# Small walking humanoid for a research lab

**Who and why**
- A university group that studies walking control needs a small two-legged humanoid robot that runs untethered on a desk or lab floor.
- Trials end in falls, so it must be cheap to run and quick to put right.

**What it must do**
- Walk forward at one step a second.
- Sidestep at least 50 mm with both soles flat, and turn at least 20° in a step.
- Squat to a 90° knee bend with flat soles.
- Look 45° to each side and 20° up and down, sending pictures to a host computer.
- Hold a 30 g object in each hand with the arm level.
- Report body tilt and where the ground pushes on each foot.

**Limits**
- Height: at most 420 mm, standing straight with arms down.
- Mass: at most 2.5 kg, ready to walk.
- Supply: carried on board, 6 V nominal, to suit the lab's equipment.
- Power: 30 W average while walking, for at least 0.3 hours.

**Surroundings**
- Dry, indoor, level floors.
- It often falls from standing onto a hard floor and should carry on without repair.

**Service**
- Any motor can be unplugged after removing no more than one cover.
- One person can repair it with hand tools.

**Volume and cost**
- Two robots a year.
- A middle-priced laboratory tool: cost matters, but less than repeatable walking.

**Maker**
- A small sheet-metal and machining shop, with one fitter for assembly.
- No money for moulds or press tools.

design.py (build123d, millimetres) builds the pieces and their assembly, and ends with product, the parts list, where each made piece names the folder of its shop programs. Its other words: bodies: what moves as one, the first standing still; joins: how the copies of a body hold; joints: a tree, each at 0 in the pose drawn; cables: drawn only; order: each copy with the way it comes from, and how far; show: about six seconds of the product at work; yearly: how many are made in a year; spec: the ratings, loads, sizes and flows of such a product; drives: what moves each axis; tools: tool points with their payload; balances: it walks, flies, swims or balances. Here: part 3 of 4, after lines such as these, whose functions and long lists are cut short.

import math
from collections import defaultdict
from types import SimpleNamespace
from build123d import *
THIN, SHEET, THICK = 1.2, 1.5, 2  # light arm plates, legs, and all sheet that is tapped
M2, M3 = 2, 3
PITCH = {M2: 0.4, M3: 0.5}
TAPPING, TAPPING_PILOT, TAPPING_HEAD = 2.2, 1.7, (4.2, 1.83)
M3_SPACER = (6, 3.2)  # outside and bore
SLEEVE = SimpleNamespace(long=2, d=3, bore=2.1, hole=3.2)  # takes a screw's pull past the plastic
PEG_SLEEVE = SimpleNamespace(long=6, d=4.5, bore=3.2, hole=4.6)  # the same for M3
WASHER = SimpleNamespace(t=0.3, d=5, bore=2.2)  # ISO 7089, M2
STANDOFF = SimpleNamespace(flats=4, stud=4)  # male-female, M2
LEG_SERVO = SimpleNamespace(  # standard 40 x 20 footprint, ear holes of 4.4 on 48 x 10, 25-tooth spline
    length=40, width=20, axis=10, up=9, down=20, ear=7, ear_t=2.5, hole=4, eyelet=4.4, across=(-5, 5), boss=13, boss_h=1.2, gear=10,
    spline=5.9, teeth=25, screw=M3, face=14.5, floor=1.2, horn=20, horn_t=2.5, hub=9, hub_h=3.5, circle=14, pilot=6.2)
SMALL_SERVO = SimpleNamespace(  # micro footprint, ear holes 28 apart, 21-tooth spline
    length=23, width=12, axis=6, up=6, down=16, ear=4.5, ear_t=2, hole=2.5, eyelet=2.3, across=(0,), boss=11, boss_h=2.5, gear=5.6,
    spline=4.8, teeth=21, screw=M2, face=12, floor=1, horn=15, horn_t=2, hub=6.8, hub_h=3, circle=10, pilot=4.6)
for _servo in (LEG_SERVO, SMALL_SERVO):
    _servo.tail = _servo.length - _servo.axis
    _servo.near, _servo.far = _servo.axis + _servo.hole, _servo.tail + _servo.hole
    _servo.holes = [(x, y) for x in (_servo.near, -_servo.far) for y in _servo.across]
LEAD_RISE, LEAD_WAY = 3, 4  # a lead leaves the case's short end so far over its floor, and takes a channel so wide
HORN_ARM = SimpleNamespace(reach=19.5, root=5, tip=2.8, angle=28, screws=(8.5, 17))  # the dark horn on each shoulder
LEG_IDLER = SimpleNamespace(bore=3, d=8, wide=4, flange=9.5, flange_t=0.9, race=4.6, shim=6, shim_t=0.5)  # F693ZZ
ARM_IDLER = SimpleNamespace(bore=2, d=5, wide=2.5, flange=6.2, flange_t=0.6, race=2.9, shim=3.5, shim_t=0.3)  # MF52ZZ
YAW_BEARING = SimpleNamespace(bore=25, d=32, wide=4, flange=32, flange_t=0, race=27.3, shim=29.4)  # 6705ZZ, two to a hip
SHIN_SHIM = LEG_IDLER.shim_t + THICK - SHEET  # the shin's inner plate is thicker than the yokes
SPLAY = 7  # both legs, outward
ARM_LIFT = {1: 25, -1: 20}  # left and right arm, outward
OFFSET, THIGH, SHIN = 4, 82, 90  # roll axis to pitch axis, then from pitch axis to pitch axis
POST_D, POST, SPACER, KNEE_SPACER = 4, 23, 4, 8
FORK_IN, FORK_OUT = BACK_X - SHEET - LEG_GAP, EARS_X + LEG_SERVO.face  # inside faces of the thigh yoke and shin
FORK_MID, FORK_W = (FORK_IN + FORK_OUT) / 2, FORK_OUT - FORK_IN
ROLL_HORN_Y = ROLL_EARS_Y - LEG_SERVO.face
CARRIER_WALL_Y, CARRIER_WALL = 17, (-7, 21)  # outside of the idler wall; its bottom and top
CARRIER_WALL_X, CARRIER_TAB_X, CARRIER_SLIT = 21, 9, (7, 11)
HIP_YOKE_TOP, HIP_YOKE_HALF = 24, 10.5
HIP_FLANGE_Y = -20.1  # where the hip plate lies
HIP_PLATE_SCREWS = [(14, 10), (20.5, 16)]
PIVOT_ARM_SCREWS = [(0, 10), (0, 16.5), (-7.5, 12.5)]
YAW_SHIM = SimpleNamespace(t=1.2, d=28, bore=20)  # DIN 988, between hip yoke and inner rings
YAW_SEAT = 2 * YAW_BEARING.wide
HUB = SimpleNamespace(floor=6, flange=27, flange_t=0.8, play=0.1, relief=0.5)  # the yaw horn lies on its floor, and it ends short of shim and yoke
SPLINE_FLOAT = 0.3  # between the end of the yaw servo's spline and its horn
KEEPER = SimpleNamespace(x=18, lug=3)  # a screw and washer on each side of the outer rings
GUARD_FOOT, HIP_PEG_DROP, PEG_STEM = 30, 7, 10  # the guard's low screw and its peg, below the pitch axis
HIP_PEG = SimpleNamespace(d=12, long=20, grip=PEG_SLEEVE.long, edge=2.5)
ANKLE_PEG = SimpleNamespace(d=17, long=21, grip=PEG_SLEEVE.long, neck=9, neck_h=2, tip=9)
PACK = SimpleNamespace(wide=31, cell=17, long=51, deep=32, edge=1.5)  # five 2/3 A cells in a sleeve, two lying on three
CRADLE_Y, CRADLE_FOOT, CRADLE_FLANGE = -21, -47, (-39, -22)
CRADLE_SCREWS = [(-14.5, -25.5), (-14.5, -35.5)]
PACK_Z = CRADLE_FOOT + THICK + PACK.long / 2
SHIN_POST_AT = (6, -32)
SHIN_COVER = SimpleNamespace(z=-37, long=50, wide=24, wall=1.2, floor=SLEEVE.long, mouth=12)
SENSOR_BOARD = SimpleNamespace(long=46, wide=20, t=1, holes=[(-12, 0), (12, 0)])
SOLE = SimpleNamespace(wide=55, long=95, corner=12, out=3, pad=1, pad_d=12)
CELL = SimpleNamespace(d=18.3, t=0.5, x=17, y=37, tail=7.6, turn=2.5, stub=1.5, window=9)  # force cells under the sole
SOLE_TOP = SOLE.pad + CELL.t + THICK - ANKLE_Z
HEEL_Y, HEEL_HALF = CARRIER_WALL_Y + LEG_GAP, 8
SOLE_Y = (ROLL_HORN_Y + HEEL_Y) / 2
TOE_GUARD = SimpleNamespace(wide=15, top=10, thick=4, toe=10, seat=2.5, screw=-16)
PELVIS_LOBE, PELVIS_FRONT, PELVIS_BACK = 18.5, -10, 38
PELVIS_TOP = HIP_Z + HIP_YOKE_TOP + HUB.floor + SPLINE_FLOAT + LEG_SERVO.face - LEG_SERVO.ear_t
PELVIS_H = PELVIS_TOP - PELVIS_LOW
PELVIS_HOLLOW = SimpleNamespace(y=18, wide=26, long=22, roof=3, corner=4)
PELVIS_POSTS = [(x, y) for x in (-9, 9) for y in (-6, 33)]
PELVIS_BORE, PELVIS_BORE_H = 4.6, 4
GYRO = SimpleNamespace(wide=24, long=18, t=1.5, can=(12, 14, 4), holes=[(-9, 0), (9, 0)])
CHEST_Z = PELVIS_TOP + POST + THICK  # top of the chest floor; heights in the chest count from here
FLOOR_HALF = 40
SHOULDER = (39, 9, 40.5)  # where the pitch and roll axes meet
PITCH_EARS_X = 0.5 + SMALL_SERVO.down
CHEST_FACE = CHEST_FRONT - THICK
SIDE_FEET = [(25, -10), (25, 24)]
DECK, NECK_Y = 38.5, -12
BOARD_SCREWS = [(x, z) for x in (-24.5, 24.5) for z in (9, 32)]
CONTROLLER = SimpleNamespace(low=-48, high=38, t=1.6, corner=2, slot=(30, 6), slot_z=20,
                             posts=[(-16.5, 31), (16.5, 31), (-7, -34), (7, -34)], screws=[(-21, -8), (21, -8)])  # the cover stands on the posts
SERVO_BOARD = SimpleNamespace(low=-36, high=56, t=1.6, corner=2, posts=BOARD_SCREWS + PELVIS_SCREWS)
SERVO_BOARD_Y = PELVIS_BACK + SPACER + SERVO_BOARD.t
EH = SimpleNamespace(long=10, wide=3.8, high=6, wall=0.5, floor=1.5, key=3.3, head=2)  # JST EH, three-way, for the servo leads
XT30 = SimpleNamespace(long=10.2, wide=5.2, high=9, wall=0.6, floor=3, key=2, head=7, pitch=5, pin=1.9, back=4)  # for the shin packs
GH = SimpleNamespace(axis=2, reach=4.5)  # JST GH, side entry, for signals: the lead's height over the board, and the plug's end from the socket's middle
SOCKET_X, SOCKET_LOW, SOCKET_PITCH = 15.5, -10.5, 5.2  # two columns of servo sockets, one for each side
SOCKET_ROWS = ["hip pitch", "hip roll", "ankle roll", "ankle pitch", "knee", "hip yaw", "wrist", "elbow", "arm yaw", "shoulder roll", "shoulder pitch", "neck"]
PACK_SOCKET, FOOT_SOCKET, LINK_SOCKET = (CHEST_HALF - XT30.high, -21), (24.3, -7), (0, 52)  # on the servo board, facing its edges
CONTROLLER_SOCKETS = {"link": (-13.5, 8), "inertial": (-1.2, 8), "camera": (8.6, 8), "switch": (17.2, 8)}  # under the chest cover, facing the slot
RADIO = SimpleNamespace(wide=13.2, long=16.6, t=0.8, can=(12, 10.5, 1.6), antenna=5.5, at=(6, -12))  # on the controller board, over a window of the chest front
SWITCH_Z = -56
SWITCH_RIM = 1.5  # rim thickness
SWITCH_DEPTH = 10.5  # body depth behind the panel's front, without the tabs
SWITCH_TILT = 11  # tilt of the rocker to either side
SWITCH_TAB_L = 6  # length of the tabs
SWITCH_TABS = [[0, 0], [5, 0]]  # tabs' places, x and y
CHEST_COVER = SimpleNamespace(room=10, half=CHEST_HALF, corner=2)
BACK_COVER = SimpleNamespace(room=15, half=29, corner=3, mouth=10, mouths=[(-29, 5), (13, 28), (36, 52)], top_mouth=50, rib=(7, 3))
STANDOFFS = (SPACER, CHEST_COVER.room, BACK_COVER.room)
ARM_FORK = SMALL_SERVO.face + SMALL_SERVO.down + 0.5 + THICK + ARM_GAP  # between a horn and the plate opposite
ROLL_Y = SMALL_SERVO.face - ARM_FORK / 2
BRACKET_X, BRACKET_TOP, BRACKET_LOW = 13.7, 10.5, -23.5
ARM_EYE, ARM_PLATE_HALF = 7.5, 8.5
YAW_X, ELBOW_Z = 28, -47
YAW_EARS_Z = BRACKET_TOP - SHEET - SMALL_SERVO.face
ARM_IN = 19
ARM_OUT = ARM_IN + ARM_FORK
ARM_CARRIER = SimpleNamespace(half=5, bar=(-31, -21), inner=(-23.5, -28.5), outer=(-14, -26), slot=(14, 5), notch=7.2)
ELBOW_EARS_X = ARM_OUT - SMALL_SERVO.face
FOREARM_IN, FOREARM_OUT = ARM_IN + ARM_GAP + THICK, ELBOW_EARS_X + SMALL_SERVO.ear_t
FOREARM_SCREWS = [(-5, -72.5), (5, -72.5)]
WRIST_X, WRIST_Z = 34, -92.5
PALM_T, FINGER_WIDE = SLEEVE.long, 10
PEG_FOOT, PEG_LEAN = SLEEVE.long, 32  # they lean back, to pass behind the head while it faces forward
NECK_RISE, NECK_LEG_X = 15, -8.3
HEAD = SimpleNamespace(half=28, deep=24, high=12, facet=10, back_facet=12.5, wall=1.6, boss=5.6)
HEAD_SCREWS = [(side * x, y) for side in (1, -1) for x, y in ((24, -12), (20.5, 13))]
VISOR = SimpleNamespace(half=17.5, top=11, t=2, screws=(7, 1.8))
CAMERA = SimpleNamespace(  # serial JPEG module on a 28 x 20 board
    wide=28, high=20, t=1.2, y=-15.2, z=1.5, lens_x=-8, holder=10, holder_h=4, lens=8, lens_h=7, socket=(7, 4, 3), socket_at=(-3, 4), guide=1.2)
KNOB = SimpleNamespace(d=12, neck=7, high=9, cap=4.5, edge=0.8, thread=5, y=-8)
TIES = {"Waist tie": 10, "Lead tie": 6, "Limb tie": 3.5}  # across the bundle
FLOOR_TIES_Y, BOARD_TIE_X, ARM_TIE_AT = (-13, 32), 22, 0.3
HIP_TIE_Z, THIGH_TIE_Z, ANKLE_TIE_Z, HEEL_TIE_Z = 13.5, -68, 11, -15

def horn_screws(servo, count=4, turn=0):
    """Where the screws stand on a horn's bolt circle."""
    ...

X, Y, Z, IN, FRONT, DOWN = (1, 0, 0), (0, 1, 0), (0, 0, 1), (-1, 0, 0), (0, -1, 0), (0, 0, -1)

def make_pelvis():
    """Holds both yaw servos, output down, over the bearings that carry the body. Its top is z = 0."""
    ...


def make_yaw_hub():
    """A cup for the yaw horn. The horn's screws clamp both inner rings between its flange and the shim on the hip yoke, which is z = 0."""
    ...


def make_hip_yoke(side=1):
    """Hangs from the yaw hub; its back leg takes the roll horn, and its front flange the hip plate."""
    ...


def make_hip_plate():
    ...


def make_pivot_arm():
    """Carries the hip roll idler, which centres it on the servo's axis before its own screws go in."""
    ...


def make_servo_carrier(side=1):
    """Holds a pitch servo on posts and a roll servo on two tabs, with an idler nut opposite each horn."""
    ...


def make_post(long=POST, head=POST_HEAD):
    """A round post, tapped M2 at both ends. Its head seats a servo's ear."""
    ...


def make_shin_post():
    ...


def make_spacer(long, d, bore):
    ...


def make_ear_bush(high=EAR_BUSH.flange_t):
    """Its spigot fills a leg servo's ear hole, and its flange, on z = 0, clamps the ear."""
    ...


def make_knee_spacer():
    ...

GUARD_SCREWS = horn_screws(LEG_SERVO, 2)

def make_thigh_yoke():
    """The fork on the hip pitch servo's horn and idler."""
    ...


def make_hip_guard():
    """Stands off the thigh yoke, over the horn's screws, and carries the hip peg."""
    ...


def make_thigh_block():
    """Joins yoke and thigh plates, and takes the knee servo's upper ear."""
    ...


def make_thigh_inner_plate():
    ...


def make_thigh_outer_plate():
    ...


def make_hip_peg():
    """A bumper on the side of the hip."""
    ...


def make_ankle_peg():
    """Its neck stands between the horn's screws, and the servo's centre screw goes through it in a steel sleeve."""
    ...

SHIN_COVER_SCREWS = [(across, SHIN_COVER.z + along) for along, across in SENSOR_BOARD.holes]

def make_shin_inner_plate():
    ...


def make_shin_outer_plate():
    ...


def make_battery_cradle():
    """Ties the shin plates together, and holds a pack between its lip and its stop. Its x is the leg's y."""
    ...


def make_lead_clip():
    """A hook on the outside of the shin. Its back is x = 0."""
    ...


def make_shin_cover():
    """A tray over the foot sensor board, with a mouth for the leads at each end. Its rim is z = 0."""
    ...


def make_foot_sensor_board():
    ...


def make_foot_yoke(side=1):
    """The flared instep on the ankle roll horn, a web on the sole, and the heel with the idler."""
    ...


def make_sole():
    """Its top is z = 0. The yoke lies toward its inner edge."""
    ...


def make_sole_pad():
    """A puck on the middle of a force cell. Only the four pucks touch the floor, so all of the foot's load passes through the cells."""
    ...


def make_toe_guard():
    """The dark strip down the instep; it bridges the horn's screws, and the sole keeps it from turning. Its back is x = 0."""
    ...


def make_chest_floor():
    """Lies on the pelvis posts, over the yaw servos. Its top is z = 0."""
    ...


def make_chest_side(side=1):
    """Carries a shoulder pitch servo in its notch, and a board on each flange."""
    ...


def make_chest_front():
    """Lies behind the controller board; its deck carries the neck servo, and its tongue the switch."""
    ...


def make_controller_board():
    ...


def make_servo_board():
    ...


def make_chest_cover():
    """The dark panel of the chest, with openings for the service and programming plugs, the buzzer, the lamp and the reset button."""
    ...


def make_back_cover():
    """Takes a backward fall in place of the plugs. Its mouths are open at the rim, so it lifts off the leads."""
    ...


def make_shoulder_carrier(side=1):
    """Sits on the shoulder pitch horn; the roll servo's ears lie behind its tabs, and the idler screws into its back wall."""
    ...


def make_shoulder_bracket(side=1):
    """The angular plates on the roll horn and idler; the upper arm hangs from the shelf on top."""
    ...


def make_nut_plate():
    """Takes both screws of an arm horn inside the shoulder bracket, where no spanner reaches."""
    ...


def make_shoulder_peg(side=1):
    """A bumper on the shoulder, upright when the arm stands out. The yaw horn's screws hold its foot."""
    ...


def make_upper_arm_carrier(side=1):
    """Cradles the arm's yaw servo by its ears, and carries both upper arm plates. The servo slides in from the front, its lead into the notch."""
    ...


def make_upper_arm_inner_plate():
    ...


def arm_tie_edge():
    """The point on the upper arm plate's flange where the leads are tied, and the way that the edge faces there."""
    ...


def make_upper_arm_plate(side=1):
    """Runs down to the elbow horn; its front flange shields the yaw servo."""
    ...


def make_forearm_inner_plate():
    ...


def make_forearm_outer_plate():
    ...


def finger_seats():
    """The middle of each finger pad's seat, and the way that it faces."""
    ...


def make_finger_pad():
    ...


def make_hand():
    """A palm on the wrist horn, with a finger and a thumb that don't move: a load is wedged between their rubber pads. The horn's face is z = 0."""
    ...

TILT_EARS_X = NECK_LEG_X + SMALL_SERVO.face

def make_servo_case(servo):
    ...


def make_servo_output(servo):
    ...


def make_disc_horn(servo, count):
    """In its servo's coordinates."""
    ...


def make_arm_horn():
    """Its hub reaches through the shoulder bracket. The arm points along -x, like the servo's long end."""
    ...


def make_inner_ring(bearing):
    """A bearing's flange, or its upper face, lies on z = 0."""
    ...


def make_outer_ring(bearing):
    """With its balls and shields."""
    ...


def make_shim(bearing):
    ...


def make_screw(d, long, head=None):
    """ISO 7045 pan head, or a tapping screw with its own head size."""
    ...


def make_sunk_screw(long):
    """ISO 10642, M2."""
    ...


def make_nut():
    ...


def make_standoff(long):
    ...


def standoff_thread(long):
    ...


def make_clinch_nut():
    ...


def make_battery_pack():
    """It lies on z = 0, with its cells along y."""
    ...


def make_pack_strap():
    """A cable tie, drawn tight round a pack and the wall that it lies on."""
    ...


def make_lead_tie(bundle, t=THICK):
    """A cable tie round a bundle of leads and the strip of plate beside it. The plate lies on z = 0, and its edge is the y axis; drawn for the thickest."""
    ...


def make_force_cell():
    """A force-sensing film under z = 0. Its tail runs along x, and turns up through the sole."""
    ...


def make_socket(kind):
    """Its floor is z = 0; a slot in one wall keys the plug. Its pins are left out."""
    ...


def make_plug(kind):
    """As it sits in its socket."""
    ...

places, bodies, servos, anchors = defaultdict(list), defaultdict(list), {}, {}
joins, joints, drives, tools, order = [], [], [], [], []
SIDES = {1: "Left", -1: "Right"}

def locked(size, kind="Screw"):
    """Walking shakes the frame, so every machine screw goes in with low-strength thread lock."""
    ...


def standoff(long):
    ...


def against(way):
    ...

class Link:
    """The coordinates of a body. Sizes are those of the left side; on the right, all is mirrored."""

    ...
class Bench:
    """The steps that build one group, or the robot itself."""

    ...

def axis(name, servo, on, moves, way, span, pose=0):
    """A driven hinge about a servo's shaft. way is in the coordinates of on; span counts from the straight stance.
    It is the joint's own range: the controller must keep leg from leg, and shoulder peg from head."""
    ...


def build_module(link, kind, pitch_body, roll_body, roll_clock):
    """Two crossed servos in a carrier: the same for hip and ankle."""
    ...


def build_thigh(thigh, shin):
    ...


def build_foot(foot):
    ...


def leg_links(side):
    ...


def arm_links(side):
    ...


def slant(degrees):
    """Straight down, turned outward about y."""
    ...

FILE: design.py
def build_leg(links):
    """From the hip module down to the sole."""
    thigh, shin, foot, name = links.thigh, links.shin, links.foot, SIDES[links.leg.side].lower()
    hip_module, _, hip_pitch, hip_roll = build_module(links.hip, "Strong", thigh.body, links.yoke.body, slant(SPLAY))
    ankle_module, carrier, ankle_pitch, ankle_roll = build_module(links.ankle, "Leg", shin.body, foot.body, slant(45 - SPLAY))
    thigh_group, thigh_yoke, knee = build_thigh(thigh, shin)
    foot_group, foot_yoke = build_foot(foot)
    bench, inner, outer = Bench(f"{name} leg"), FORK_IN - SHEET, FORK_OUT + SHEET
    bench.bring([thigh_group])
    bench.bring([hip_module], thigh, Z)
    bench.idler("Leg", thigh, (inner, 0, 0), IN, thigh_yoke, links.hip.body, locked("M3x8"))
    bench.row(thigh, standoff(SPACER), [(outer, y, z) for y, z in GUARD_SCREWS], X)
    bench.centre_screw(hip_pitch)
    bench.horn_screws(hip_pitch, locked("M2x4"), SHEET, slice(1, None, 2))
    shield, guard = Bench(f"{name} hip guard"), outer + SPACER + THICK
    plate = shield.fit(thigh, "Hip guard", (outer + SPACER, 0, 0))
    shield.press(thigh, "Clinch nut", (outer + SPACER, 0, -HIP_PEG_DROP), IN, plate)
    bench.bring([shield.done()], thigh, X)
    bench.row(thigh, locked("M2x4"), [(guard, y, z) for y, z in GUARD_SCREWS], X)
    bench.fit(thigh, "Round spacer", (outer, 0, -GUARD_FOOT), X, way=FRONT)  # nipped between yoke and guard until its screw is in
    bench.fit(thigh, locked("M3x10"), (guard, 0, -GUARD_FOOT), X)
    bumper, peg = Bench(f"{name} hip peg"), thigh.at((guard, 0, -HIP_PEG_DROP), X)
    bumper.fit(peg, locked("M3x20"), (0, 0, PEG_STEM + HIP_PEG.grip))
    for piece, z in (("Peg sleeve", PEG_STEM), ("Hip peg", PEG_STEM), ("Peg stem", 0)):
        bumper.fit(peg, piece, (0, 0, z), way=DOWN)
    bench.bring([bumper.done()], peg)

    bench.fit(shin, "Shin outer plate", (outer - SHEET / 2, 0, 0), Z, Y, way=X)
    bench.centre_screw(knee)
    bench.horn_screws(knee, locked("M2x4"), SHEET)
    bench.bring([ankle_module], shin, IN)
    bench.horn_screws(ankle_pitch, locked("M2x4"), SHEET)
    bench.fit(shin, "Ankle peg", (outer, 0, -SHIN), X)
    bench.fit(shin, "Peg sleeve", (outer, 0, -SHIN), X)
    bench.centre_screw(ankle_pitch, locked("M3x12"), SHEET + ANKLE_PEG.grip)
    cradle = bench.fit(shin, "Battery cradle", (FORK_MID, 0, 0), Z, Y, way=IN)
    bench.row(shin, locked("M2x4"), [(outer, y, z) for y, z in CRADLE_SCREWS], X)
    bench.fit(shin, "Shin post", (FORK_IN, *SHIN_POST_AT), X, way=IN)
    bench.fit(shin, "Lead clip", (outer, *SHIN_POST_AT), way=X)
    bench.fit(shin, "Sleeve", (outer, *SHIN_POST_AT), X)
    bench.fit(shin, locked("M2x8"), (outer + SLEEVE.long, *SHIN_POST_AT), X)
    inner, room = FORK_IN - THICK, SPACER + SENSOR_BOARD.t
    plate = bench.fit(shin, "Shin inner plate", (inner + THICK / 2, 0, 0), Z, Y, way=IN)
    for z, pivot in ((0, thigh), (-SHIN, links.ankle)):  # these centre the plate before it is screwed down
        bench.idler("Leg", shin, (inner, 0, z), IN, plate, pivot.body, locked("M3x8"), ("Shin idler shim", SHIN_SHIM))
    bench.row(shin, locked("M2x4"), [(inner, y, z) for y, z in CRADLE_SCREWS], IN)
    bench.fit(shin, locked("M2x6"), (inner, *SHIN_POST_AT), IN)
    bench.row(shin, standoff(SPACER), [(inner, y, z) for y, z in SHIN_COVER_SCREWS], IN)
    bench.fit(shin, "Foot sensor board", (inner - room, 0, SHIN_COVER.z), X, Z, way=IN)
    bench.fit(shin, "Shin cover", (inner, 0, SHIN_COVER.z), IN, Z)
    bench.row(shin, "Sleeve", [(inner - room, y, z) for y, z in SHIN_COVER_SCREWS], IN)
    bench.row(shin, locked("M2x5"), [(inner - room - SHIN_COVER.floor, y, z) for y, z in SHIN_COVER_SCREWS], IN)
    bed = shin.at((FORK_MID, CRADLE_Y - THICK, PACK_Z), FRONT, Z)
    bench.tie(bed, "Pack strap", bench.fit(bed, "Battery pack"), cradle)
    bench.anchor("ankle", links.ankle.at((CARRIER_WALL_X, CARRIER_WALL_Y - SHEET, ANKLE_TIE_Z), Y, X), "Limb tie", carrier)

    bench.bring([foot_group], foot, X, 80)
    bench.idler("Leg", foot, (0, HEEL_Y + SHEET, 0), Y, foot_yoke, links.ankle.body, locked("M3x8"))
    bench.centre_screw(ankle_roll)
    bench.horn_screws(ankle_roll, locked("M2x4"), SHEET)
    instep = foot.at((0, ROLL_HORN_Y - SHEET, 0), Z, FRONT)
    bench.fit(instep, "Toe guard", way=X)
    bench.fit(instep, locked("M3x6", "Dark screw"), (TOE_GUARD.seat, 0, TOE_GUARD.screw), X)

    axis(f"{name} hip roll", hip_roll, links.yoke, links.hip, FRONT, (-15, 40), SPLAY)
    axis(f"{name} hip pitch", hip_pitch, links.leg, thigh, IN, (-25, 90))
    axis(f"{name} knee", knee, thigh, shin, X, (0, 120))
    axis(f"{name} ankle pitch", ankle_pitch, shin, links.ankle, IN, (-50, 50))
    axis(f"{name} ankle roll", ankle_roll, links.ankle, foot, Y, (-25, 25), SPLAY)
    return bench.done(), hip_roll


def hang_hip_yoke(robot, links, pelvis):
    """A pair of bearings takes the body's weight, the hanging leg and the whole tilting moment. The servo's spline floats in its horn,
    without a centre screw, and gives torque only."""
    yoke, side, servo = links.yoke, SIDES[links.yoke.side], LEG_SERVO
    body, low, face = yoke.at(body=BODY.body), HIP_YOKE_TOP + YAW_SHIM.t, HIP_YOKE_TOP + HUB.floor + servo.face
    bench = Bench(f"{side.lower()} yaw hub")
    hub = bench.fit(yoke, "Yaw hub", (0, 0, HIP_YOKE_TOP))
    for top in (low + YAW_SEAT, low + YAW_BEARING.wide):
        rings = [body.put("Yaw bearing outer ring", (0, 0, top)), yoke.put("Yaw bearing inner ring", (0, 0, top))]
        bench.bring(rings, yoke, DOWN, 20)
        joins.extend([[rings[0], pelvis, "press"], [rings[1], hub, "press"]])
    robot.bring([bench.done()], yoke, DOWN, 20)
    for way in (1, -1):
        robot.washered(body, locked("M2x4"), (way * KEEPER.x, 0, low), DOWN)
    robot.fit(yoke.at((0, 0, face), DOWN, FRONT), "Leg horn", way=DOWN)
    robot.fit(yoke, "Yaw shim", (0, 0, HIP_YOKE_TOP), way=DOWN)
    plate = robot.fit(yoke, f"{side} hip yoke", way=DOWN)
    robot.row(yoke, locked("M2x10"), [(x, y, HIP_YOKE_TOP - THICK) for x, y in horn_screws(servo)], DOWN, travel=14)
    seat = body.at((0, 0, face + SPLINE_FLOAT), DOWN, FRONT)
    yaw = robot.servo("Leg", seat, seat.at(body=yoke.body), DOWN)
    robot.ears(yaw, locked("M2x6"), below=True)
    robot.anchor("hip", yoke.at((HIP_YOKE_HALF, -ROLL_HORN_Y, HIP_TIE_Z), Y, X), "Limb tie", plate)
    axis(f"{side.lower()} hip yaw", yaw, body, yoke, Z, (-30, 30))


def hang_leg(robot, links):
    yoke, face = links.yoke, HIP_FLANGE_Y - THICK
    leg, roll = build_leg(links)
    robot.bring([leg], links.leg, DOWN, 80)
    robot.centre_screw(roll)
    robot.horn_screws(roll, locked("M2x4"), THICK)
    robot.fit(yoke, "Hip plate", (0, face + THICK / 2, 0), way=FRONT)
    robot.row(yoke, locked("M2x4"), [(x, face, z) for x, z in HIP_PLATE_SCREWS], FRONT)
    arm, (*stem, lobe) = yoke.put("Pivot arm", (0, face - THICK / 2, 0)), [(x, face - THICK, z) for x, z in PIVOT_ARM_SCREWS]
    robot.idler("Leg", yoke, (0, face - THICK, 0), FRONT, arm, links.hip.body, locked("M3x12"), ("Round spacer", SPACER), along=True)
    robot.row(yoke, locked("M2x6"), stem, FRONT)
    robot.washered(yoke, locked("M2x6"), lobe, FRONT)


def build_chest_side(links):
    """The side plate with its shoulder pitch servo."""
    shoulder, side, (_, y, z) = links.shoulder, SIDES[links.shoulder.side], SHOULDER
    chest, bench = Link(BODY.body, CHEST.place, shoulder.side), Bench(f"{side.lower()} chest side")
    bench.fit(chest, f"{side} chest side")
    seat = chest.at((PITCH_EARS_X, y, z), X, FRONT)
    pitch = bench.servo("Small", seat, seat.at(body=shoulder.body), DOWN)
    bench.ears(pitch, locked("M2x4"), below=True)
    axis(f"{side.lower()} shoulder pitch", pitch, chest, shoulder, IN, (-90, 90))
    return bench.done(), chest, pitch


def build_forearm(links):
    fore, hand, name = links.fore, links.hand, SIDES[links.fore.side]
    bench = Bench(fore.body)
    bench.fit(fore, "Forearm outer plate", (FOREARM_OUT, 0, 0))
    seat = fore.at((ELBOW_EARS_X, 0, ELBOW_Z), X, Z)
    elbow = bench.servo("Small", seat, fore.at((ELBOW_EARS_X, 0, ELBOW_Z), X, Y, links.upper.body), DOWN)
    bench.ears(elbow, locked("M2x4"), below=True)
    bench.horn(elbow)
    bench.fit(fore, f"{name} wrist housing", way=DOWN)
    bench.row(fore, "Tapping screw", [(FOREARM_OUT + THICK, y, z) for y, z in FOREARM_SCREWS], X)
    bench.fit(fore, "Forearm inner plate", (FOREARM_IN, 0, 0), way=IN)
    bench.row(fore, "Tapping screw", [(FOREARM_IN - THICK, y, z) for y, z in FOREARM_SCREWS], IN)
    seat = fore.at((WRIST_X, 0, WRIST_Z), DOWN, FRONT)
    wrist = bench.servo("Small", seat, fore.at((WRIST_X, 0, WRIST_Z), DOWN, X, hand.body), Y)
    bench.ears(wrist, "Tapping screw")
    bench.horn(wrist)
    bench.centre_screw(wrist)
    palm = bench.fit(hand, "Hand", way=DOWN)
    bench.sleeves(wrist)
    bench.horn_screws(wrist, locked("M2x4"), PALM_T)
    joins.extend([bench.fit(hand, "Finger pad", point, way, Y, travel=3), palm, "glue"] for point, way in finger_seats())
    tools.append({"on": palm, "at": hand.point((0, 0, -15)), "payload_kg": 0.03})
    return bench.done(), elbow, wrist


def build_arm(links):
    """From the shoulder bracket down to the hand."""
    bracket, upper, side = links.bracket, links.upper, SIDES[links.upper.side]
    forearm, elbow, wrist = build_forearm(links)
    bench, name = Bench(f"{side.lower()} arm"), side.lower()
    bench.fit(upper, f"{side} upper arm carrier")
    seat = upper.at((YAW_X, 0, YAW_EARS_Z), Z, IN)
    yaw = bench.servo("Small", seat, seat.at(body=bracket.body), Y)
    bench.ears(yaw, locked("M2x6"))
    bench.horn(yaw)
    flange = bench.fit(upper, f"{side} upper arm plate", way=X)
    bench.row(upper, locked("M2x5"), [(ARM_OUT + THIN, 0, z) for z in ARM_CARRIER.outer], X)
    bench.bring([forearm], upper, IN)
    bench.centre_screw(elbow)
    bench.horn_screws(elbow, locked("M2x4"), THIN)
    plate = bench.fit(upper, "Upper arm inner plate", (ARM_IN, 0, 0), way=IN)
    bench.row(upper, locked("M2x5"), [(ARM_IN - THIN, 0, z) for z in ARM_CARRIER.inner], IN)
    bench.idler("Arm", upper, (ARM_IN - THIN, 0, ELBOW_Z), IN, plate, links.fore.body, locked("M2x5"))
    cheeks = bench.fit(bracket, f"{side} shoulder bracket", way=IN)
    bench.centre_screw(yaw)
    bench.fit(bracket, f"{side} shoulder peg", (0, 0, BRACKET_TOP))
    bench.sleeves(yaw, SHEET)
    bench.horn_screws(yaw, locked("M2x6", "Dark screw"), SHEET + PEG_FOOT)
    edge, outward = arm_tie_edge()
    bench.anchor("arm", upper.at((edge.X, THIN - ARM_PLATE_HALF, edge.Y), FRONT, (outward.X, 0, outward.Y)), "Limb tie", flange)
    axis(f"{name} arm yaw", yaw, bracket, upper, Z, (-80, 80))
    axis(f"{name} elbow", elbow, upper, links.fore, IN, (0, 110))
    axis(f"{name} wrist", wrist, links.fore, links.hand, Z, (-80, 80))
    return bench.done(), cheeks


def hang_arm(robot, links, pitch):
    shoulder, bracket, side = links.shoulder, links.bracket, SIDES[links.shoulder.side]
    robot.horn(pitch)
    robot.centre_screw(pitch)
    robot.fit(shoulder, f"{side} shoulder carrier", way=X)
    robot.horn_screws(pitch, locked("M2x4"), THICK)
    horn = bracket.at((0, ROLL_Y, 0), FRONT, against(slant(HORN_ARM.angle)))
    roll = robot.servo("Small", shoulder.at((0, ROLL_Y, 0), FRONT, Z), horn, against(Y))
    robot.ears(roll, locked("M2x4"), below=True)
    axis(f"{side.lower()} shoulder roll", roll, shoulder, bracket, FRONT, (15, 90), ARM_LIFT[shoulder.side])  # any lower, the hand meets the hip peg
    arm, cheeks = build_arm(links)
    robot.bring([arm], bracket, X)
    robot.idler("Arm", bracket, (0, ARM_FORK / 2 + SHEET, 0), Y, cheeks, shoulder.body, locked("M2x5"))
    robot.fit(horn, "Arm horn", travel=30)
    over = SHEET + SMALL_SERVO.horn_t
    robot.centre_screw(roll, locked("M2x8"), over)
    robot.bring([horn.put("Nut plate", (0, 0, SMALL_SERVO.face))], bracket, DOWN, 40)
    robot.row(horn, locked("M2x6"), [(-r, 0, SMALL_SERVO.face + over) for r in HORN_ARM.screws], Z)


def build_head():
    bench = Bench(HEAD_LINK.body)
    shell = bench.fit(HEAD_LINK, "Head shell")
    seat = HEAD_LINK.at((TILT_EARS_X, 0, 0), IN, FRONT)
    tilt = bench.servo("Small", seat, seat.at(body=NECK.body), against(Y))
    bench.ears(tilt, "Tapping screw")
    bench.horn(tilt)
    face = HEAD_LINK.at((0, -HEAD.deep, 0), FRONT)
    joins.append([bench.fit(HEAD_LINK, "Camera", (0, CAMERA.y, CAMERA.z), FRONT, way=Z), shell, "glue"])
    bench.fit(face, "Visor")
    bench.row(face, "Tapping screw", [(0, z, VISOR.t) for z in VISOR.screws], Z)
    lid, crown = Bench("head plate"), HEAD_LINK.at((0, 0, HEAD.high))
    lid.fit(crown, "Head plate")
    lid.fit(crown, "Head knob", (0, KNOB.y, THIN))
    lid.fit(crown, locked("M3x5"), (0, KNOB.y, 0), DOWN)
    bench.bring([lid.done()], crown)
    bench.row(crown, "Tapping screw", [(x, y, THIN) for x, y in HEAD_SCREWS], Z)
    return bench.done(), tilt


def build_servo_board(face):
    """The board with its sockets: upright for the servos, and lying toward each edge for the packs."""
    bench, rows, (x, y) = Bench("servo board"), [SOCKET_LOW + SOCKET_PITCH * k for k in range(len(SOCKET_ROWS))], PACK_SOCKET
    board, top = bench.fit(face, "Servo board"), face.at((0, 0, SERVO_BOARD.t))
    seats = [("Servo", top.at((side * SOCKET_X, row, 0), Z, (side, 0, 0))) for side in (-1, 1) for row in rows]
    seats += [("Pack", top.at((side * x, y, XT30.wide / 2), (side, 0, 0), (0, side, 0))) for side in (-1, 1)]
    sockets = [(kind, seat, seat.put(f"{kind} socket")) for kind, seat in seats]
    bench.bring([copy for *_, copy in sockets], face, Z, 15)
    joins.extend([copy, board, "solder"] for *_, copy in sockets)
    return bench.done(), board, sockets


def build_controller_board(face):
    bench = Bench("controller board")
    board = bench.fit(face, "Controller board")
    joins.append([bench.fit(face, "Radio module", (*RADIO.at, CONTROLLER.t), travel=15), board, "solder"])
    return bench.done()


def build_robot():
    robot = Bench()
    pelvis = robot.fit(PELVIS, "Pelvis")
    robot.fit(PELVIS, "Inertial module", (0, PELVIS_HOLLOW.y, 0))
    robot.row(PELVIS, locked("M2x4"), [(x, PELVIS_HOLLOW.y + y, GYRO.t) for x, y in GYRO.holes], Z)
    robot.row(PELVIS, "Post", [(x, y, 0) for x, y in PELVIS_POSTS], Z)
    robot.row(PELVIS, locked("M2x16"), [(x, y, PELVIS_BORE_H - PELVIS_H) for x, y in PELVIS_POSTS], DOWN)
    for links in LEGS.values():
        hang_hip_yoke(robot, links, pelvis)
    for links in LEGS.values():
        hang_leg(robot, links)

    floor = robot.fit(CHEST, "Chest floor")
    robot.row(CHEST, locked("M2x6", "Sunk screw"), [(x, y, 0) for x, y in PELVIS_POSTS], Z)
    shoulders = {}
    for side, links in ARMS.items():
        group, chest, shoulders[side] = build_chest_side(links)
        robot.bring([group], chest)
        robot.row(chest, locked("M2x4"), [(x, y, THICK) for x, y in SIDE_FEET], Z)

    front, back = CHEST.at((0, CHEST_FACE, 0), FRONT), CHEST.at((0, PELVIS_BACK, 0), Y, IN)
    plate = robot.fit(CHEST, "Chest front", way=FRONT)
    robot.row(front, locked("M2x4"), [(x, y, 0) for x, y in BOARD_SCREWS], Z)
    robot.row(front, standoff(SPACER), [(x, y, 0) for x, y in CONTROLLER.posts + CONTROLLER.screws], Z)
    robot.bring([build_controller_board(front.at((0, 0, SPACER)))], front)
    robot.row(CONTROLLER_FACE, locked("M2x4"), [(x, y, 0) for x, y in CONTROLLER.screws], Z)
    robot.row(CONTROLLER_FACE, standoff(CHEST_COVER.room), [(x, y, 0) for x, y in CONTROLLER.posts], Z)
    robot.row(back, standoff(SPACER), [(x, y, 0) for x, y in SERVO_BOARD.posts], Z)
    group, board, sockets = build_servo_board(back.at((0, 0, SPACER)))
    robot.bring([group], back)
    robot.row(SERVO_BOARD_FACE, standoff(BACK_COVER.room), [(x, y, 0) for x, y in SERVO_BOARD.posts], Z)
    panel = front.at((0, SWITCH_Z, 0))
    switch = [panel.put("Switch housing"), panel.at(body="switch rocker").put("Switch rocker")]
    robot.bring(switch, panel)
    joins.append([switch[0], plate, "snap"])
    joints.append({"name": "power switch", "type": "hinge", "on": BODY.body, "moves": "switch rocker", "at": panel.point((0, 0, SWITCH_RIM / 2)),
                   "axis": panel.way(Y), "range": [0, 2 * SWITCH_TILT], "holds_by": switch})

    seat = CHEST.at((0, NECK_Y, DECK), Z, IN)
    pan = robot.servo("Small", seat, seat.at(body=NECK.body))
    robot.ears(pan, locked("M2x4"))
    robot.horn(pan)
    robot.centre_screw(pan)
    robot.fit(NECK, "Neck bracket")
    robot.horn_screws(pan, locked("M2x4"), THICK)
    head, tilt = build_head()
    robot.bring([head], NECK)
    robot.centre_screw(tilt)
    robot.horn_screws(tilt, locked("M2x4"), THICK)
    axis("neck pan", pan, CHEST, NECK, Z, (-60, 60))
    axis("neck tilt", tilt, NECK, HEAD_LINK, X, (-30, 30))
    for side, links in ARMS.items():
        hang_arm(robot, links, shoulders[side])
    for kind, seat, socket in sockets:
        joins.append([robot.fit(seat, f"{kind} plug", travel=20), socket, "press"])  # held by its contacts' springs, and pulled by hand
    for side in SIDES:
        chest = Link(BODY.body, CHEST.place, side)
        for anchor, name, y in zip(("flank", "waist"), ("Lead tie", "Waist tie"), FLOOR_TIES_Y):
            robot.anchor(anchor, chest.at((FLOOR_HALF, y, -THICK)), name, floor)
        robot.anchor("nape", chest.at((BOARD_TIE_X, SERVO_BOARD_Y, SERVO_BOARD.high), FRONT, Z), "Limb tie", board)
    robot.cover(CONTROLLER_FACE, "Chest cover", CHEST_COVER, CONTROLLER, locked("M2x6", "Dark screw"))
    robot.cover(SERVO_BOARD_FACE, "Back cover", BACK_COVER, SERVO_BOARD, locked("M2x6", "Dark screw"))


BODY = Link("body")
PELVIS, CHEST = BODY.at((0, 0, PELVIS_TOP)), BODY.at((0, 0, CHEST_Z))
CONTROLLER_FACE = CHEST.at((0, CHEST_FACE - SPACER - CONTROLLER.t, 0), FRONT)
SERVO_BOARD_FACE = CHEST.at((0, SERVO_BOARD_Y, 0), Y, IN)
NECK = CHEST.at((0, NECK_Y, DECK + SMALL_SERVO.face), body="neck")
HEAD_LINK = NECK.at((0, 0, NECK_RISE), body="head")
LEGS, ARMS = {side: leg_links(side) for side in SIDES}, {side: arm_links(side) for side in SIDES}
build_robot()


# Wiring

LEAD, WIRE, RIBBON = 1.3, 1.7, 1  # thickness of a flat three-core servo lead, of a 0.75 mm2 wire, and of a flat signal cable; each is drawn round
PALE_WIRE, DARK_WIRE, RED_WIRE = "white plastic", "black plastic", "#5a1414 plastic"
PALE_LEADS = ("knee", "ankle pitch", "ankle roll", "arm yaw", "elbow", "wrist")
POLES = {"plus": (-1, RED_WIRE), "minus": (1, DARK_WIRE)}

RUNS = {  # on the left side: from each tie, the way that its leads leave it, and the points that they share
    "heel": [Z, ("foot", -16, 29.5, 5.5), ("shin", -22.5, 6.5, -78)],
    "ankle": [Z, ("ankle", 23.5, 18.5, 23), ("shin", 30.5, 30.5, -45), ("shin", 30, 6, -41), ("shin", 31, -17, -34.5), ("thigh", 29.5, -19, -84.5)],
    "inner thigh": [DOWN, ("thigh", -9, -19, -79), ("thigh", 16, -16, -78)],
    "outer thigh": [Z, ("thigh", 39, -18.5, -30), ("thigh", 37, -23.5, 0), ("chest", 46, -32.5, -22), ("chest", 57.5, -29, -1)],
    "flank": [Y],
    "hip": [Z, ("chest", 45.5, 41, -38.5), ("chest", 51.5, 21, -19), ("chest", 47.5, 20, -2.5)],
    "arm": [Z, ("upper", 25.5, -14, -6.5), ("upper", 18, -30.5, -22.5), ("chest", 55.5, -2, 6.5), ("chest", 47, 18, 4.5)],
    "waist": [Y],
    "nape": [IN]}
LEG_LOOM = ["outer thigh", "flank", "waist"]
ROUTES = {  # each lead's own points, and the runs that it joins
    "hip yaw": [("chest", 31.5, -18, -4.5), ("chest", 39.5, -20, -1), "flank", "waist", ("chest", 39, 44.5, 8.5), ("chest", 28.5, 52, 14.5)],
    "knee": [("thigh", -4, -3, -98.5), ("thigh", 0, -8, -99.5), ("thigh", 17, -15.5, -84.5), *LEG_LOOM, ("chest", 32.5, 49, -3.5), ("chest", 24, 54.5, 1.5)],
    "ankle pitch": [("ankle", -1.5, 3, -13.5), ("ankle", 12, 12, -11.5), ("ankle", 22.5, 16.5, 1.5), "ankle", *LEG_LOOM, ("chest", 39, 44.5, 2),
        ("chest", 29, 51.5, 3)],
    "ankle roll": [("ankle", 3, -9, -17.5), ("ankle", 14.5, 8.5, -14), ("ankle", 21, 16, -3), "ankle", *LEG_LOOM, ("chest", 38.5, 44.5, 0),
        ("chest", 28.5, 52, -0.5)],
    "hip pitch": [("leg", -2.5, 3.5, 13.5), ("yoke", 12.5, 19.5, 14.5), ("yoke", 17.5, 34.5, 6.5), ("yoke", 14.5, 43, 6.5), "hip", "waist",
        ("chest", 40, 44.5, -2.5), ("chest", 28.5, 52, -9)],
    "hip roll": [("leg", 4, 16.5, 16), ("yoke", 13, 25.5, 13), ("yoke", 16, 35.5, 5.5), ("yoke", 14, 43.5, 6), "hip", "waist", ("chest", 40, 44, 0),
        ("chest", 28.5, 52, -4.5)],
    "pack plus": [("shin", -13.5, -36.5, 30.5), ("thigh", -19, -25.5, -45), ("thigh", -13.5, -17.5, -60.5), "inner thigh", *LEG_LOOM, ("chest", 46, 44.5, -10)],
    "pack minus": [("shin", -11, -33, 27.5), ("thigh", -19.5, -20, -43.5), ("thigh", -15, -13.5, -59.5), "inner thigh", *LEG_LOOM, ("chest", 47, 44.5, -10.5)],
    "foot bus": [("shin", -22.5, 2, 1), ("thigh", -22, -2.5, -53.5), ("thigh", -16.5, -11, -54), "inner thigh", *LEG_LOOM, ("chest", 40, 42.5, -3.5)],
    "inner cells": [("foot", -12.5, 11, -23), "heel"],
    "outer cells": [("foot", 11, 1.5, -22), ("foot", -2, 11, -22.5), "heel"],
    "shoulder pitch": [("chest", 8.5, -5.5, 49), ("chest", 11, 12.5, 50), ("chest", 8, 40, 57.5), ("chest", 9, 52.5, 54.5), ("chest", 12, 58, 46)],
    "shoulder roll": [("shoulder", -7, 9, 18), ("chest", 33.5, 30.5, 70), ("chest", 30.5, 42.5, 63.5), "nape", ("chest", 17.5, 43, 57.5),
        ("chest", 9.5, 53, 53.5), ("chest", 13, 57.5, 40)],
    "arm yaw": [("upper", 17, -13.5, -25), ("upper", 21.5, -17, -29), ("upper", 32.5, -13.5, -31.5), "arm", "waist", ("chest", 36, 46.5, 14.5),
        ("chest", 27, 53, 23)],
    "elbow": [("fore", 24.5, -5.5, -34.5), ("upper", 28.5, -17, -40.5), ("upper", 39, -14.5, -38), "arm", "waist", ("chest", 40, 47, 13.5),
        ("chest", 28, 52.5, 23.5)],
    "wrist": [("fore", 32, -12, -68), ("fore", 22.5, -7.5, -51), "arm", "waist", ("chest", 39.5, 44.5, 11.5), ("chest", 28.5, 52, 17.5)],
    "neck tilt": [("head", 15, -10, 2.5), ("head", 11.5, -8, 8), ("head", 12, -2, 12), ("head", 25, 2, 19), ("head", 42, 8, 2), ("chest", 39, 8.5, 62), "nape",
        ("chest", 6.5, 49, 56), ("chest", 11.5, 57, 50.5)],
    "neck pan": [("chest", -12, -8, 25.5), ("chest", -11.5, 23, 29.5), ("chest", -8.5, 37.5, 56), ("chest", -8.5, 55, 53), ("chest", -13, 56.5, 49)],

    "camera": [("head", 1.5, -3.5, 8), ("head", 10, 1, 11.5), ("head", 24, 4, 17), ("head", 39, 9, 2), ("chest", 37, 15.5, 62), "nape",
        ("chest", 13, 38.5, 53.5), ("chest", 9.5, 23.5, 27.5), ("chest", 8.5, -3.5, 20), ("chest", 8.5, -29.5, 20)],
    "link": [("chest", -0.5, 39.5, 62), ("chest", -2.5, 31, 48.5), ("chest", -7, 21, 25), ("chest", -12.5, -29.5, 21)],
    "inertial": [("chest", -2, 2.5, 6.5), ("chest", -1, -12, 19), ("chest", -1, -29, 20.5)],
    "switch plus": [("chest", 0, -4.5, -52), ("chest", 0, -11.5, -40.5), ("chest", 1.5, -11, -23.5), ("chest", 3.5, 0, -5), ("chest", 7.5, -3.5, 11.5),
        ("chest", 12, -29.5, 21)],
    "switch minus": [("chest", 5, -4.5, -52), ("chest", 5, -11.5, -40.5), ("chest", 4, -10.5, -23.5), ("chest", 5.5, 0, -5.5), ("chest", 9, -3.5, 11.5),
        ("chest", 12.5, -30, 21)]}
LEAD_PITCH = 1.7
BUNDLE = [(r * LEAD_PITCH * math.cos(math.radians(a)), r * LEAD_PITCH * math.sin(math.radians(a)))  # the leads' places in a run
          for r, angles in ((0, [0]), (1, range(0, 360, 60)), (math.sqrt(3), range(30, 360, 60))) for a in angles]

cables = []


def headings(spots, ways):
    """The given way at each spot, or else the mean of the ways to and from it."""
    legs = [(b - a).normalized() for a, b in zip(spots, spots[1:])]
    return [Vector(way) if way else (legs[max(k - 1, 0)] + legs[min(k, len(legs) - 1)]).normalized() for k, way in enumerate(ways)]


def run_stops(run, route, links):
    """A lead's stops along a run, beside the others that share it."""
    (way, *points), side = RUNS[run], links["chest"].side
    tie, sharing = anchors[run, side], [name for name, items in ROUTES.items() if run in items]
    spread = [Vector(place) for place in BUNDLE[:len(sharing)]]
    u, v, _ = spread[sharing.index(route)] - sum(spread, Vector()) / len(spread)
    along, across = Vector(tie.way(Y)), Vector(tie.way(X))
    ways = [along * math.copysign(1, along.dot(Vector(links["chest"].way(way)))), *[None] * len(points)]
    frames = [tie, *[links[name].at(tuple(point)) for name, *point in points]]
    spots = [Vector(frame.point()) for frame in frames]
    for frame, spot, fixed, heading in zip(frames, spots, ways, headings(spots, ways)):
        across = (across - heading * across.dot(heading)).normalized()
        yield frame.body, spot + across * u + heading.cross(across) * side * v, fixed


def stop(link, point, way=None):
    return link.body, Vector(link.point(point)), way and link.way(way)


def lay(route, d, finish, links, start, *end, taps=()):
    stops = [start, *taps]
    for item in ROUTES[route]:
        stops += run_stops(item, route, links) if item in RUNS else [stop(links[item[0]], item[1:])]
    owners, spots, ways = zip(*stops, *end)
    through = [[body, *[[round(v, 3) for v in vector] for vector in (spot, heading)]] for body, spot, heading in zip(owners, spots, headings(spots, ways))]
    cables.append({"d": d, "finish": finish, "through": through})


def outlet(name):
    """Where a servo's lead leaves its short end."""
    servo = servos[name]
    return stop(servo.seat, (servo.sizes.axis, 0, LEAD_RISE - servo.sizes.down), X)


def servo_socket(chest, row):
    """A lead enters its plug. One from the waist comes in at the side of the back cover, and arches over to it."""
    top, bend, route = Vector(SOCKET_X, SERVO_BOARD_Y + EH.high + EH.head, SOCKET_LOW + SOCKET_PITCH * SOCKET_ROWS.index(row)), 3.5 * LEAD, ROUTES.get(row, [])
    if "waist" in route:
        _, x, _, z = route[-1]
        outward = Vector(x - top.X, 0, z - top.Z).normalized()
        yield stop(chest, top + (outward + Y) * bend, against(outward))
    yield stop(chest, top, FRONT)


def controller_socket(name, pin=0):
    x, y = CONTROLLER_SOCKETS[name]
    return stop(CONTROLLER_FACE, (x + pin, y + GH.reach, GH.axis), against(Y))


def wire_side(side):
    chest, name = Link(BODY.body, CHEST.place, side), SIDES[side].lower()
    links = {"chest": chest, **vars(LEGS[side]), **vars(ARMS[side])}
    shin, foot = links["shin"], links["foot"]
    for row in SOCKET_ROWS[:-1]:
        lay(row, LEAD, PALE_WIRE if row in PALE_LEADS else DARK_WIRE, links, outlet(f"{name} {row}"), *servo_socket(chest, row))
    for pole, (way, finish) in POLES.items():
        top = (FORK_MID - 10 + 1.5 * way, CRADLE_Y - THICK - PACK.cell / 2, PACK_Z + PACK.long / 2)
        plug = (PACK_SOCKET[0] + XT30.high + XT30.head, SERVO_BOARD_Y + XT30.wide / 2, PACK_SOCKET[1] + side * way * XT30.pitch / 2)
        lay(f"pack {pole}", WIRE, finish, links, stop(shin, top, Z), stop(chest, plug, IN))
    mouth, end = FORK_IN - THICK - SPACER + 1.5, SENSOR_BOARD.long / 2 - 0.9
    plug = (FOOT_SOCKET[0] + GH.reach, SERVO_BOARD_Y + GH.axis, FOOT_SOCKET[1])
    lay("foot bus", RIBBON, DARK_WIRE, links, stop(shin, (mouth, 0, SHIN_COVER.z + end), Z), stop(chest, plug, IN))
    for cells, way in (("inner cells", -1), ("outer cells", 1)):  # a flat cable is soldered to the tails of a front and a rear cell, two cores to each
        front, rear = (stop(foot, (SOLE.out + way * CELL.x, SOLE_Y + y, SOLE_TOP + CELL.stub + RIBBON / 2), Y) for y in (-CELL.turn, CELL.turn))
        lay(cells, RIBBON, DARK_WIRE, links, front, stop(shin, (mouth, 1.5 * way, SHIN_COVER.z - end), Z), taps=[rear])


def wire_body():
    links = {"chest": CHEST, "head": HEAD_LINK}
    lay("neck tilt", LEAD, PALE_WIRE, links, outlet("neck tilt"), *servo_socket(CHEST, "neck"))
    lay("neck pan", LEAD, DARK_WIRE, links, outlet("neck pan"), *servo_socket(Link(BODY.body, CHEST.place, -1), "neck"))
    camera = (CAMERA.socket_at[0], CAMERA.y + CAMERA.t + CAMERA.socket[2], CAMERA.z + CAMERA.socket_at[1])
    lay("camera", RIBBON, PALE_WIRE, links, stop(HEAD_LINK, camera, Y), controller_socket("camera"))
    lay("link", RIBBON, PALE_WIRE, links, stop(SERVO_BOARD_FACE, (LINK_SOCKET[0], LINK_SOCKET[1] + GH.reach, GH.axis), Y), controller_socket("link"))
    lay("inertial", RIBBON, PALE_WIRE, links, stop(PELVIS, (-3, PELVIS_HOLLOW.y - GYRO.long / 2 + 1, GYRO.t), Z), controller_socket("inertial"))
    for (pole, (way, finish)), (x, _) in zip(POLES.items(), SWITCH_TABS):
        lay(f"switch {pole}", RIBBON, finish, links, stop(CHEST, (x, CHEST_FACE + SWITCH_DEPTH + SWITCH_TAB_L, SWITCH_Z), Y), controller_socket("switch", 0.625 * way))


# Supply rails
#   left and right servo rail, 6 V: each has its own shin pack (NiMH, 1600 mAh, 0.09 ohm with thermal fuse and lead), XT30 plug, 15 A fuse and MOSFET,
#     so the packs never feed each other. Each gives 2.5 A at 5.8 V in walking, 8 A at 5.3 V in peaks, and 14.5 A at 4.7 V with all its servos stalled.
#     Each feeds 3 strong servos (3 A stalled at 6 V), 3 leg servos (2 A) and 6 small ones (0.8 A), every one by its own resettable fuse (2 A, or 1.1 A
#     for the small), keyed 3 A socket and three-core lead. Motor driver and potentiometer are inside each servo; two PCA9685 give the pulses. None has a brake.
#   logic feed, 0.15 A, or 0.5 A while the radio module sends: from both packs through a diode each and a 1 A fuse, and by the link to the power switch.
#     A low-dropout regulator on each board makes 3.3 V of it, down to 4.1 V at the packs: on the controller board for processor, inertial module (I2C),
#     camera (serial) and radio module (serial; it sends frames and reports to the host), on the servo board for the PCA9685s and, by the foot bus (I2C),
#     both foot sensor boards with four force cells each.
#   The link also carries both rails' voltages for the low-battery buzzer, and the MOSFETs' enable, so the power switch stops all drives.
#   The packs are charged through their own plugs, which are pulled with the back cover on. The service socket is the host port.
wire_side(1)
wire_side(-1)
wire_body()

SHEET_ALLOY, BAR_ALLOY, NYLON, ACETAL = "aluminium 5052-H32", "aluminium 6061-T6", "PA12", "acetal (POM)"
PALE, BARE, BLACK, DARK, WHITE = "anodised aluminium", "aluminium", "#26262a anodised", "black plastic", "white plastic"


def made(material, finish, *names):
    return {name: {"folder": name.lower().replace(" ", "_"), "material": material, "finish": finish} for name in names}


def bought(what, material, finish, grams, **more):
    return {"bought": what, "material": material, "finish": finish, "grams": grams, **more}


def screw_size(name):
    return name.split(",")[0].split()[-1]


def thread(d, x, y, top, deep):
    return {"male": False, "d": d, "pitch": PITCH[d], "from": [x, y, top], "to": [x, y, top - deep]}


def servo_pieces(kind, servo, what, grams):
    return {
        f"{kind} servo case": bought(what, "PA6-GF30", DARK, grams - 1),
        f"{kind} servo output": bought(what, "steel", "steel", 1, threads=[thread(servo.screw, 0, 0, servo.face - servo.floor, 5.5)])}


def disc_horn(servo, holes, grams):
    return bought(f"aluminium servo horn, disc {servo.horn}, {servo.teeth} teeth, {holes} x M2 on {servo.circle}", "aluminium", BARE, grams,
                  threads=[thread(M2, x, y, servo.face, servo.horn_t) for x, y in horn_screws(servo, holes, 90)])


def hexagon_standoff(long, stud=STANDOFF.stud):
    return bought(f"male-female hexagon standoff M2 x {long} + {stud}, {STANDOFF.flats} across flats, brass, nickel-plated", "brass", "nickel", round(0.11 * long, 2),
                  threads=[thread(M2, 0, 0, long, standoff_thread(long)), {**thread(M2, 0, 0, 0, stud), "male": True}])


def bearing_pieces(name, what, grams):
    return {f"{name} {ring} ring": bought(what, "bearing steel", "steel", round(grams * share, 2)) for ring, share in (("outer", 0.7), ("inner", 0.3))}


def both(moves):
    return {f"{side} {joint}": angle for joint, angle in moves.items() for side in ("left", "right")}


def stride(side, hip, knee, sway, arm, turn=0):
    """One leg with its sole level, and the arm of that side swung."""
    moves = {"hip yaw": turn, "hip roll": sway, "hip pitch": hip, "knee": knee, "ankle pitch": knee - hip, "ankle roll": sway, "shoulder pitch": arm}
    return {f"{side} {joint}": angle for joint, angle in moves.items()}


if __name__ == "__main__":
    yaw_hub = make_yaw_hub()
    hip_plate = make_hip_plate()
    pivot_arm = make_pivot_arm()
    left_servo_carrier = make_servo_carrier(1)
    right_servo_carrier = make_servo_carrier(-1)
    post = make_post()
    shin_post = make_shin_post()
    knee_spacer = make_knee_spacer()
    ear_bush = make_ear_bush()
    thigh_yoke = make_thigh_yoke()
    hip_guard = make_hip_guard()
    thigh_block = make_thigh_block()
    thigh_inner_plate = make_thigh_inner_plate()
    thigh_outer_plate = make_thigh_outer_plate()
    hip_peg = make_hip_peg()
    ankle_peg = make_ankle_peg()
    shin_inner_plate = make_shin_inner_plate()
    shin_outer_plate = make_shin_outer_plate()
    battery_cradle = make_battery_cradle()
    lead_clip = make_lead_clip()
    shin_cover = make_shin_cover()
    foot_sensor_board = make_foot_sensor_board()
    sole = make_sole()
    sole_pad = make_sole_pad()
    toe_guard = make_toe_guard()
    nut_plate = make_nut_plate()
    upper_arm_inner_plate = make_upper_arm_inner_plate()
    forearm_inner_plate = make_forearm_inner_plate()
    forearm_outer_plate = make_forearm_outer_plate()
    hand = make_hand()
    finger_pad = make_finger_pad()
    leg_servo_case = make_servo_case(LEG_SERVO)
    leg_servo_output = make_servo_output(LEG_SERVO)
    leg_horn = make_disc_horn(LEG_SERVO, 4)
    small_servo_case = make_servo_case(SMALL_SERVO)
    small_servo_output = make_servo_output(SMALL_SERVO)
    small_horn = make_disc_horn(SMALL_SERVO, 2)
    arm_horn = make_arm_horn()
    yaw_bearing_outer_ring = make_outer_ring(YAW_BEARING)
    yaw_bearing_inner_ring = make_inner_ring(YAW_BEARING)
    leg_idler_outer_ring = make_outer_ring(LEG_IDLER)
    leg_idler_inner_ring = make_inner_ring(LEG_IDLER)
    leg_idler_shim = make_shim(LEG_IDLER)
    arm_idler_outer_ring = make_outer_ring(ARM_IDLER)
    arm_idler_inner_ring = make_inner_ring(ARM_IDLER)
    arm_idler_shim = make_shim(ARM_IDLER)
    round_spacer = make_spacer(SPACER, *M3_SPACER)
    peg_stem = make_spacer(PEG_STEM, *M3_SPACER)
    clinch_nut = make_clinch_nut()
    nut = make_nut()
    sleeve = make_spacer(SLEEVE.long, SLEEVE.d, SLEEVE.bore)
    peg_sleeve = make_spacer(PEG_SLEEVE.long, PEG_SLEEVE.d, PEG_SLEEVE.bore)
    washer = make_spacer(WASHER.t, WASHER.d, WASHER.bore)
    yaw_shim = make_spacer(YAW_SHIM.t, YAW_SHIM.d, YAW_SHIM.bore)
    standoff_m2x4, standoff_m2x10, standoff_m2x15 = (make_standoff(long) for long in STANDOFFS)
    waist_tie, lead_tie, limb_tie = (make_lead_tie(bundle) for bundle in TIES.values())
    battery_pack = make_battery_pack()
    pack_strap = make_pack_strap()
    shin_idler_shim = make_spacer(SHIN_SHIM, LEG_IDLER.shim, LEG_IDLER.bore + 0.05)
    force_cell = make_force_cell()
    servo_socket = make_socket(EH)
    servo_plug = make_plug(EH)
    pack_socket = make_socket(XT30)
    pack_plug = make_plug(XT30)
    tapping_screw = make_screw(TAPPING, 6.5, TAPPING_HEAD)
    dark_screw_m2x6 = make_screw(M2, 6)
    dark_screw_m3x6 = make_screw(M3, 6)
    screw_m2x4 = make_screw(M2, 4)
    screw_m2x5 = make_screw(M2, 5)
    screw_m2x6 = make_screw(M2, 6)
    screw_m2x8 = make_screw(M2, 8)
    screw_m2x10 = make_screw(M2, 10)
    screw_m2x16 = make_screw(M2, 16)
    screw_m3x5 = make_screw(M3, 5)
    screw_m3x8 = make_screw(M3, 8)
    screw_m3x10 = make_screw(M3, 10)
    screw_m3x12 = make_screw(M3, 12)
    screw_m3x20 = make_screw(M3, 20)
    sunk_screw_m2x6 = make_sunk_screw(6)
    assembly = Compound(children=[
        places["Pelvis"][0] * make_pelvis(),  # Pelvis-1
        *[place * yaw_hub for place in places["Yaw hub"]],  # Yaw hub
        places["Left hip yoke"][0] * make_hip_yoke(1),  # Left hip yoke-1
        places["Right hip yoke"][0] * make_hip_yoke(-1),  # Right hip yoke-1
        *[place * hip_plate for place in places["Hip plate"]],  # Hip plate
        *[place * pivot_arm for place in places["Pivot arm"]],  # Pivot arm
        *[place * left_servo_carrier for place in places["Left servo carrier"]],  # Left servo carrier
        *[place * right_servo_carrier for place in places["Right servo carrier"]],  # Right servo carrier
        *[place * post for place in places["Post"]],  # Post
        *[place * shin_post for place in places["Shin post"]],  # Shin post
        *[place * knee_spacer for place in places["Knee spacer"]],  # Knee spacer
        *[place * ear_bush for place in places["Ear bush"]],  # Ear bush
        *[place * thigh_yoke for place in places["Thigh yoke"]],  # Thigh yoke
        *[place * hip_guard for place in places["Hip guard"]],  # Hip guard
        *[place * thigh_block for place in places["Thigh block"]],  # Thigh block
        *[place * thigh_inner_plate for place in places["Thigh inner plate"]],  # Thigh inner plate
        *[place * thigh_outer_plate for place in places["Thigh outer plate"]],  # Thigh outer plate
        *[place * hip_peg for place in places["Hip peg"]],  # Hip peg
        *[place * ankle_peg for place in places["Ankle peg"]],  # Ankle peg
        *[place * shin_inner_plate for place in places["Shin inner plate"]],  # Shin inner plate
        *[place * shin_outer_plate for place in places["Shin outer plate"]],  # Shin outer plate
        *[place * battery_cradle for place in places["Battery cradle"]],  # Battery cradle
        *[place * lead_clip for place in places["Lead clip"]],  # Lead clip
        *[place * shin_cover for place in places["Shin cover"]],  # Shin cover
        *[place * foot_sensor_board for place in places["Foot sensor board"]],  # Foot sensor board
        places["Left foot yoke"][0] * make_foot_yoke(1),  # Left foot yoke-1
        places["Right foot yoke"][0] * make_foot_yoke(-1),  # Right foot yoke-1
        *[place * sole for place in places["Sole"]],  # Sole
        *[place * sole_pad for place in places["Sole pad"]],  # Sole pad
        *[place * toe_guard for place in places["Toe guard"]],  # Toe guard
        places["Chest floor"][0] * make_chest_floor(),  # Chest floor-1
        places["Left chest side"][0] * make_chest_side(1),  # Left chest side-1
        places["Right chest side"][0] * make_chest_side(-1),  # Right chest side-1
        places["Chest front"][0] * make_chest_front(),  # Chest front-1
        places["Controller board"][0] * make_controller_board(),  # Controller board-1
        places["Servo board"][0] * make_servo_board(),  # Servo board-1
        places["Chest cover"][0] * make_chest_cover(),  # Chest cover-1
        places["Back cover"][0] * make_back_cover(),  # Back cover-1
        places["Left shoulder carrier"][0] * make_shoulder_carrier(1),  # Left shoulder carrier-1
        places["Right shoulder carrier"][0] * make_shoulder_carrier(-1),  # Right shoulder carrier-1
        places["Left shoulder bracket"][0] * make_shoulder_bracket(1),  # Left shoulder bracket-1
        places["Right shoulder bracket"][0] * make_shoulder_bracket(-1),  # Right shoulder bracket-1
        *[place * nut_plate for place in places["Nut plate"]],  # Nut plate
        places["Left shoulder peg"][0] * make_shoulder_peg(1),  # Left shoulder peg-1
        places["Right shoulder peg"][0] * make_shoulder_peg(-1),  # Right shoulder peg-1
        places["Left upper arm carrier"][0] * make_upper_arm_carrier(1),  # Left upper arm carrier-1
        places["Right upper arm carrier"][0] * make_upper_arm_carrier(-1),  # Right upper arm carrier-1
        *[place * upper_arm_inner_plate for place in places["Upper arm inner plate"]],  # Upper arm inner plate
        places["Left upper arm plate"][0] * make_upper_arm_plate(1),  # Left upper arm plate-1
        places["Right upper arm plate"][0] * make_upper_arm_plate(-1),  # Right upper arm plate-1
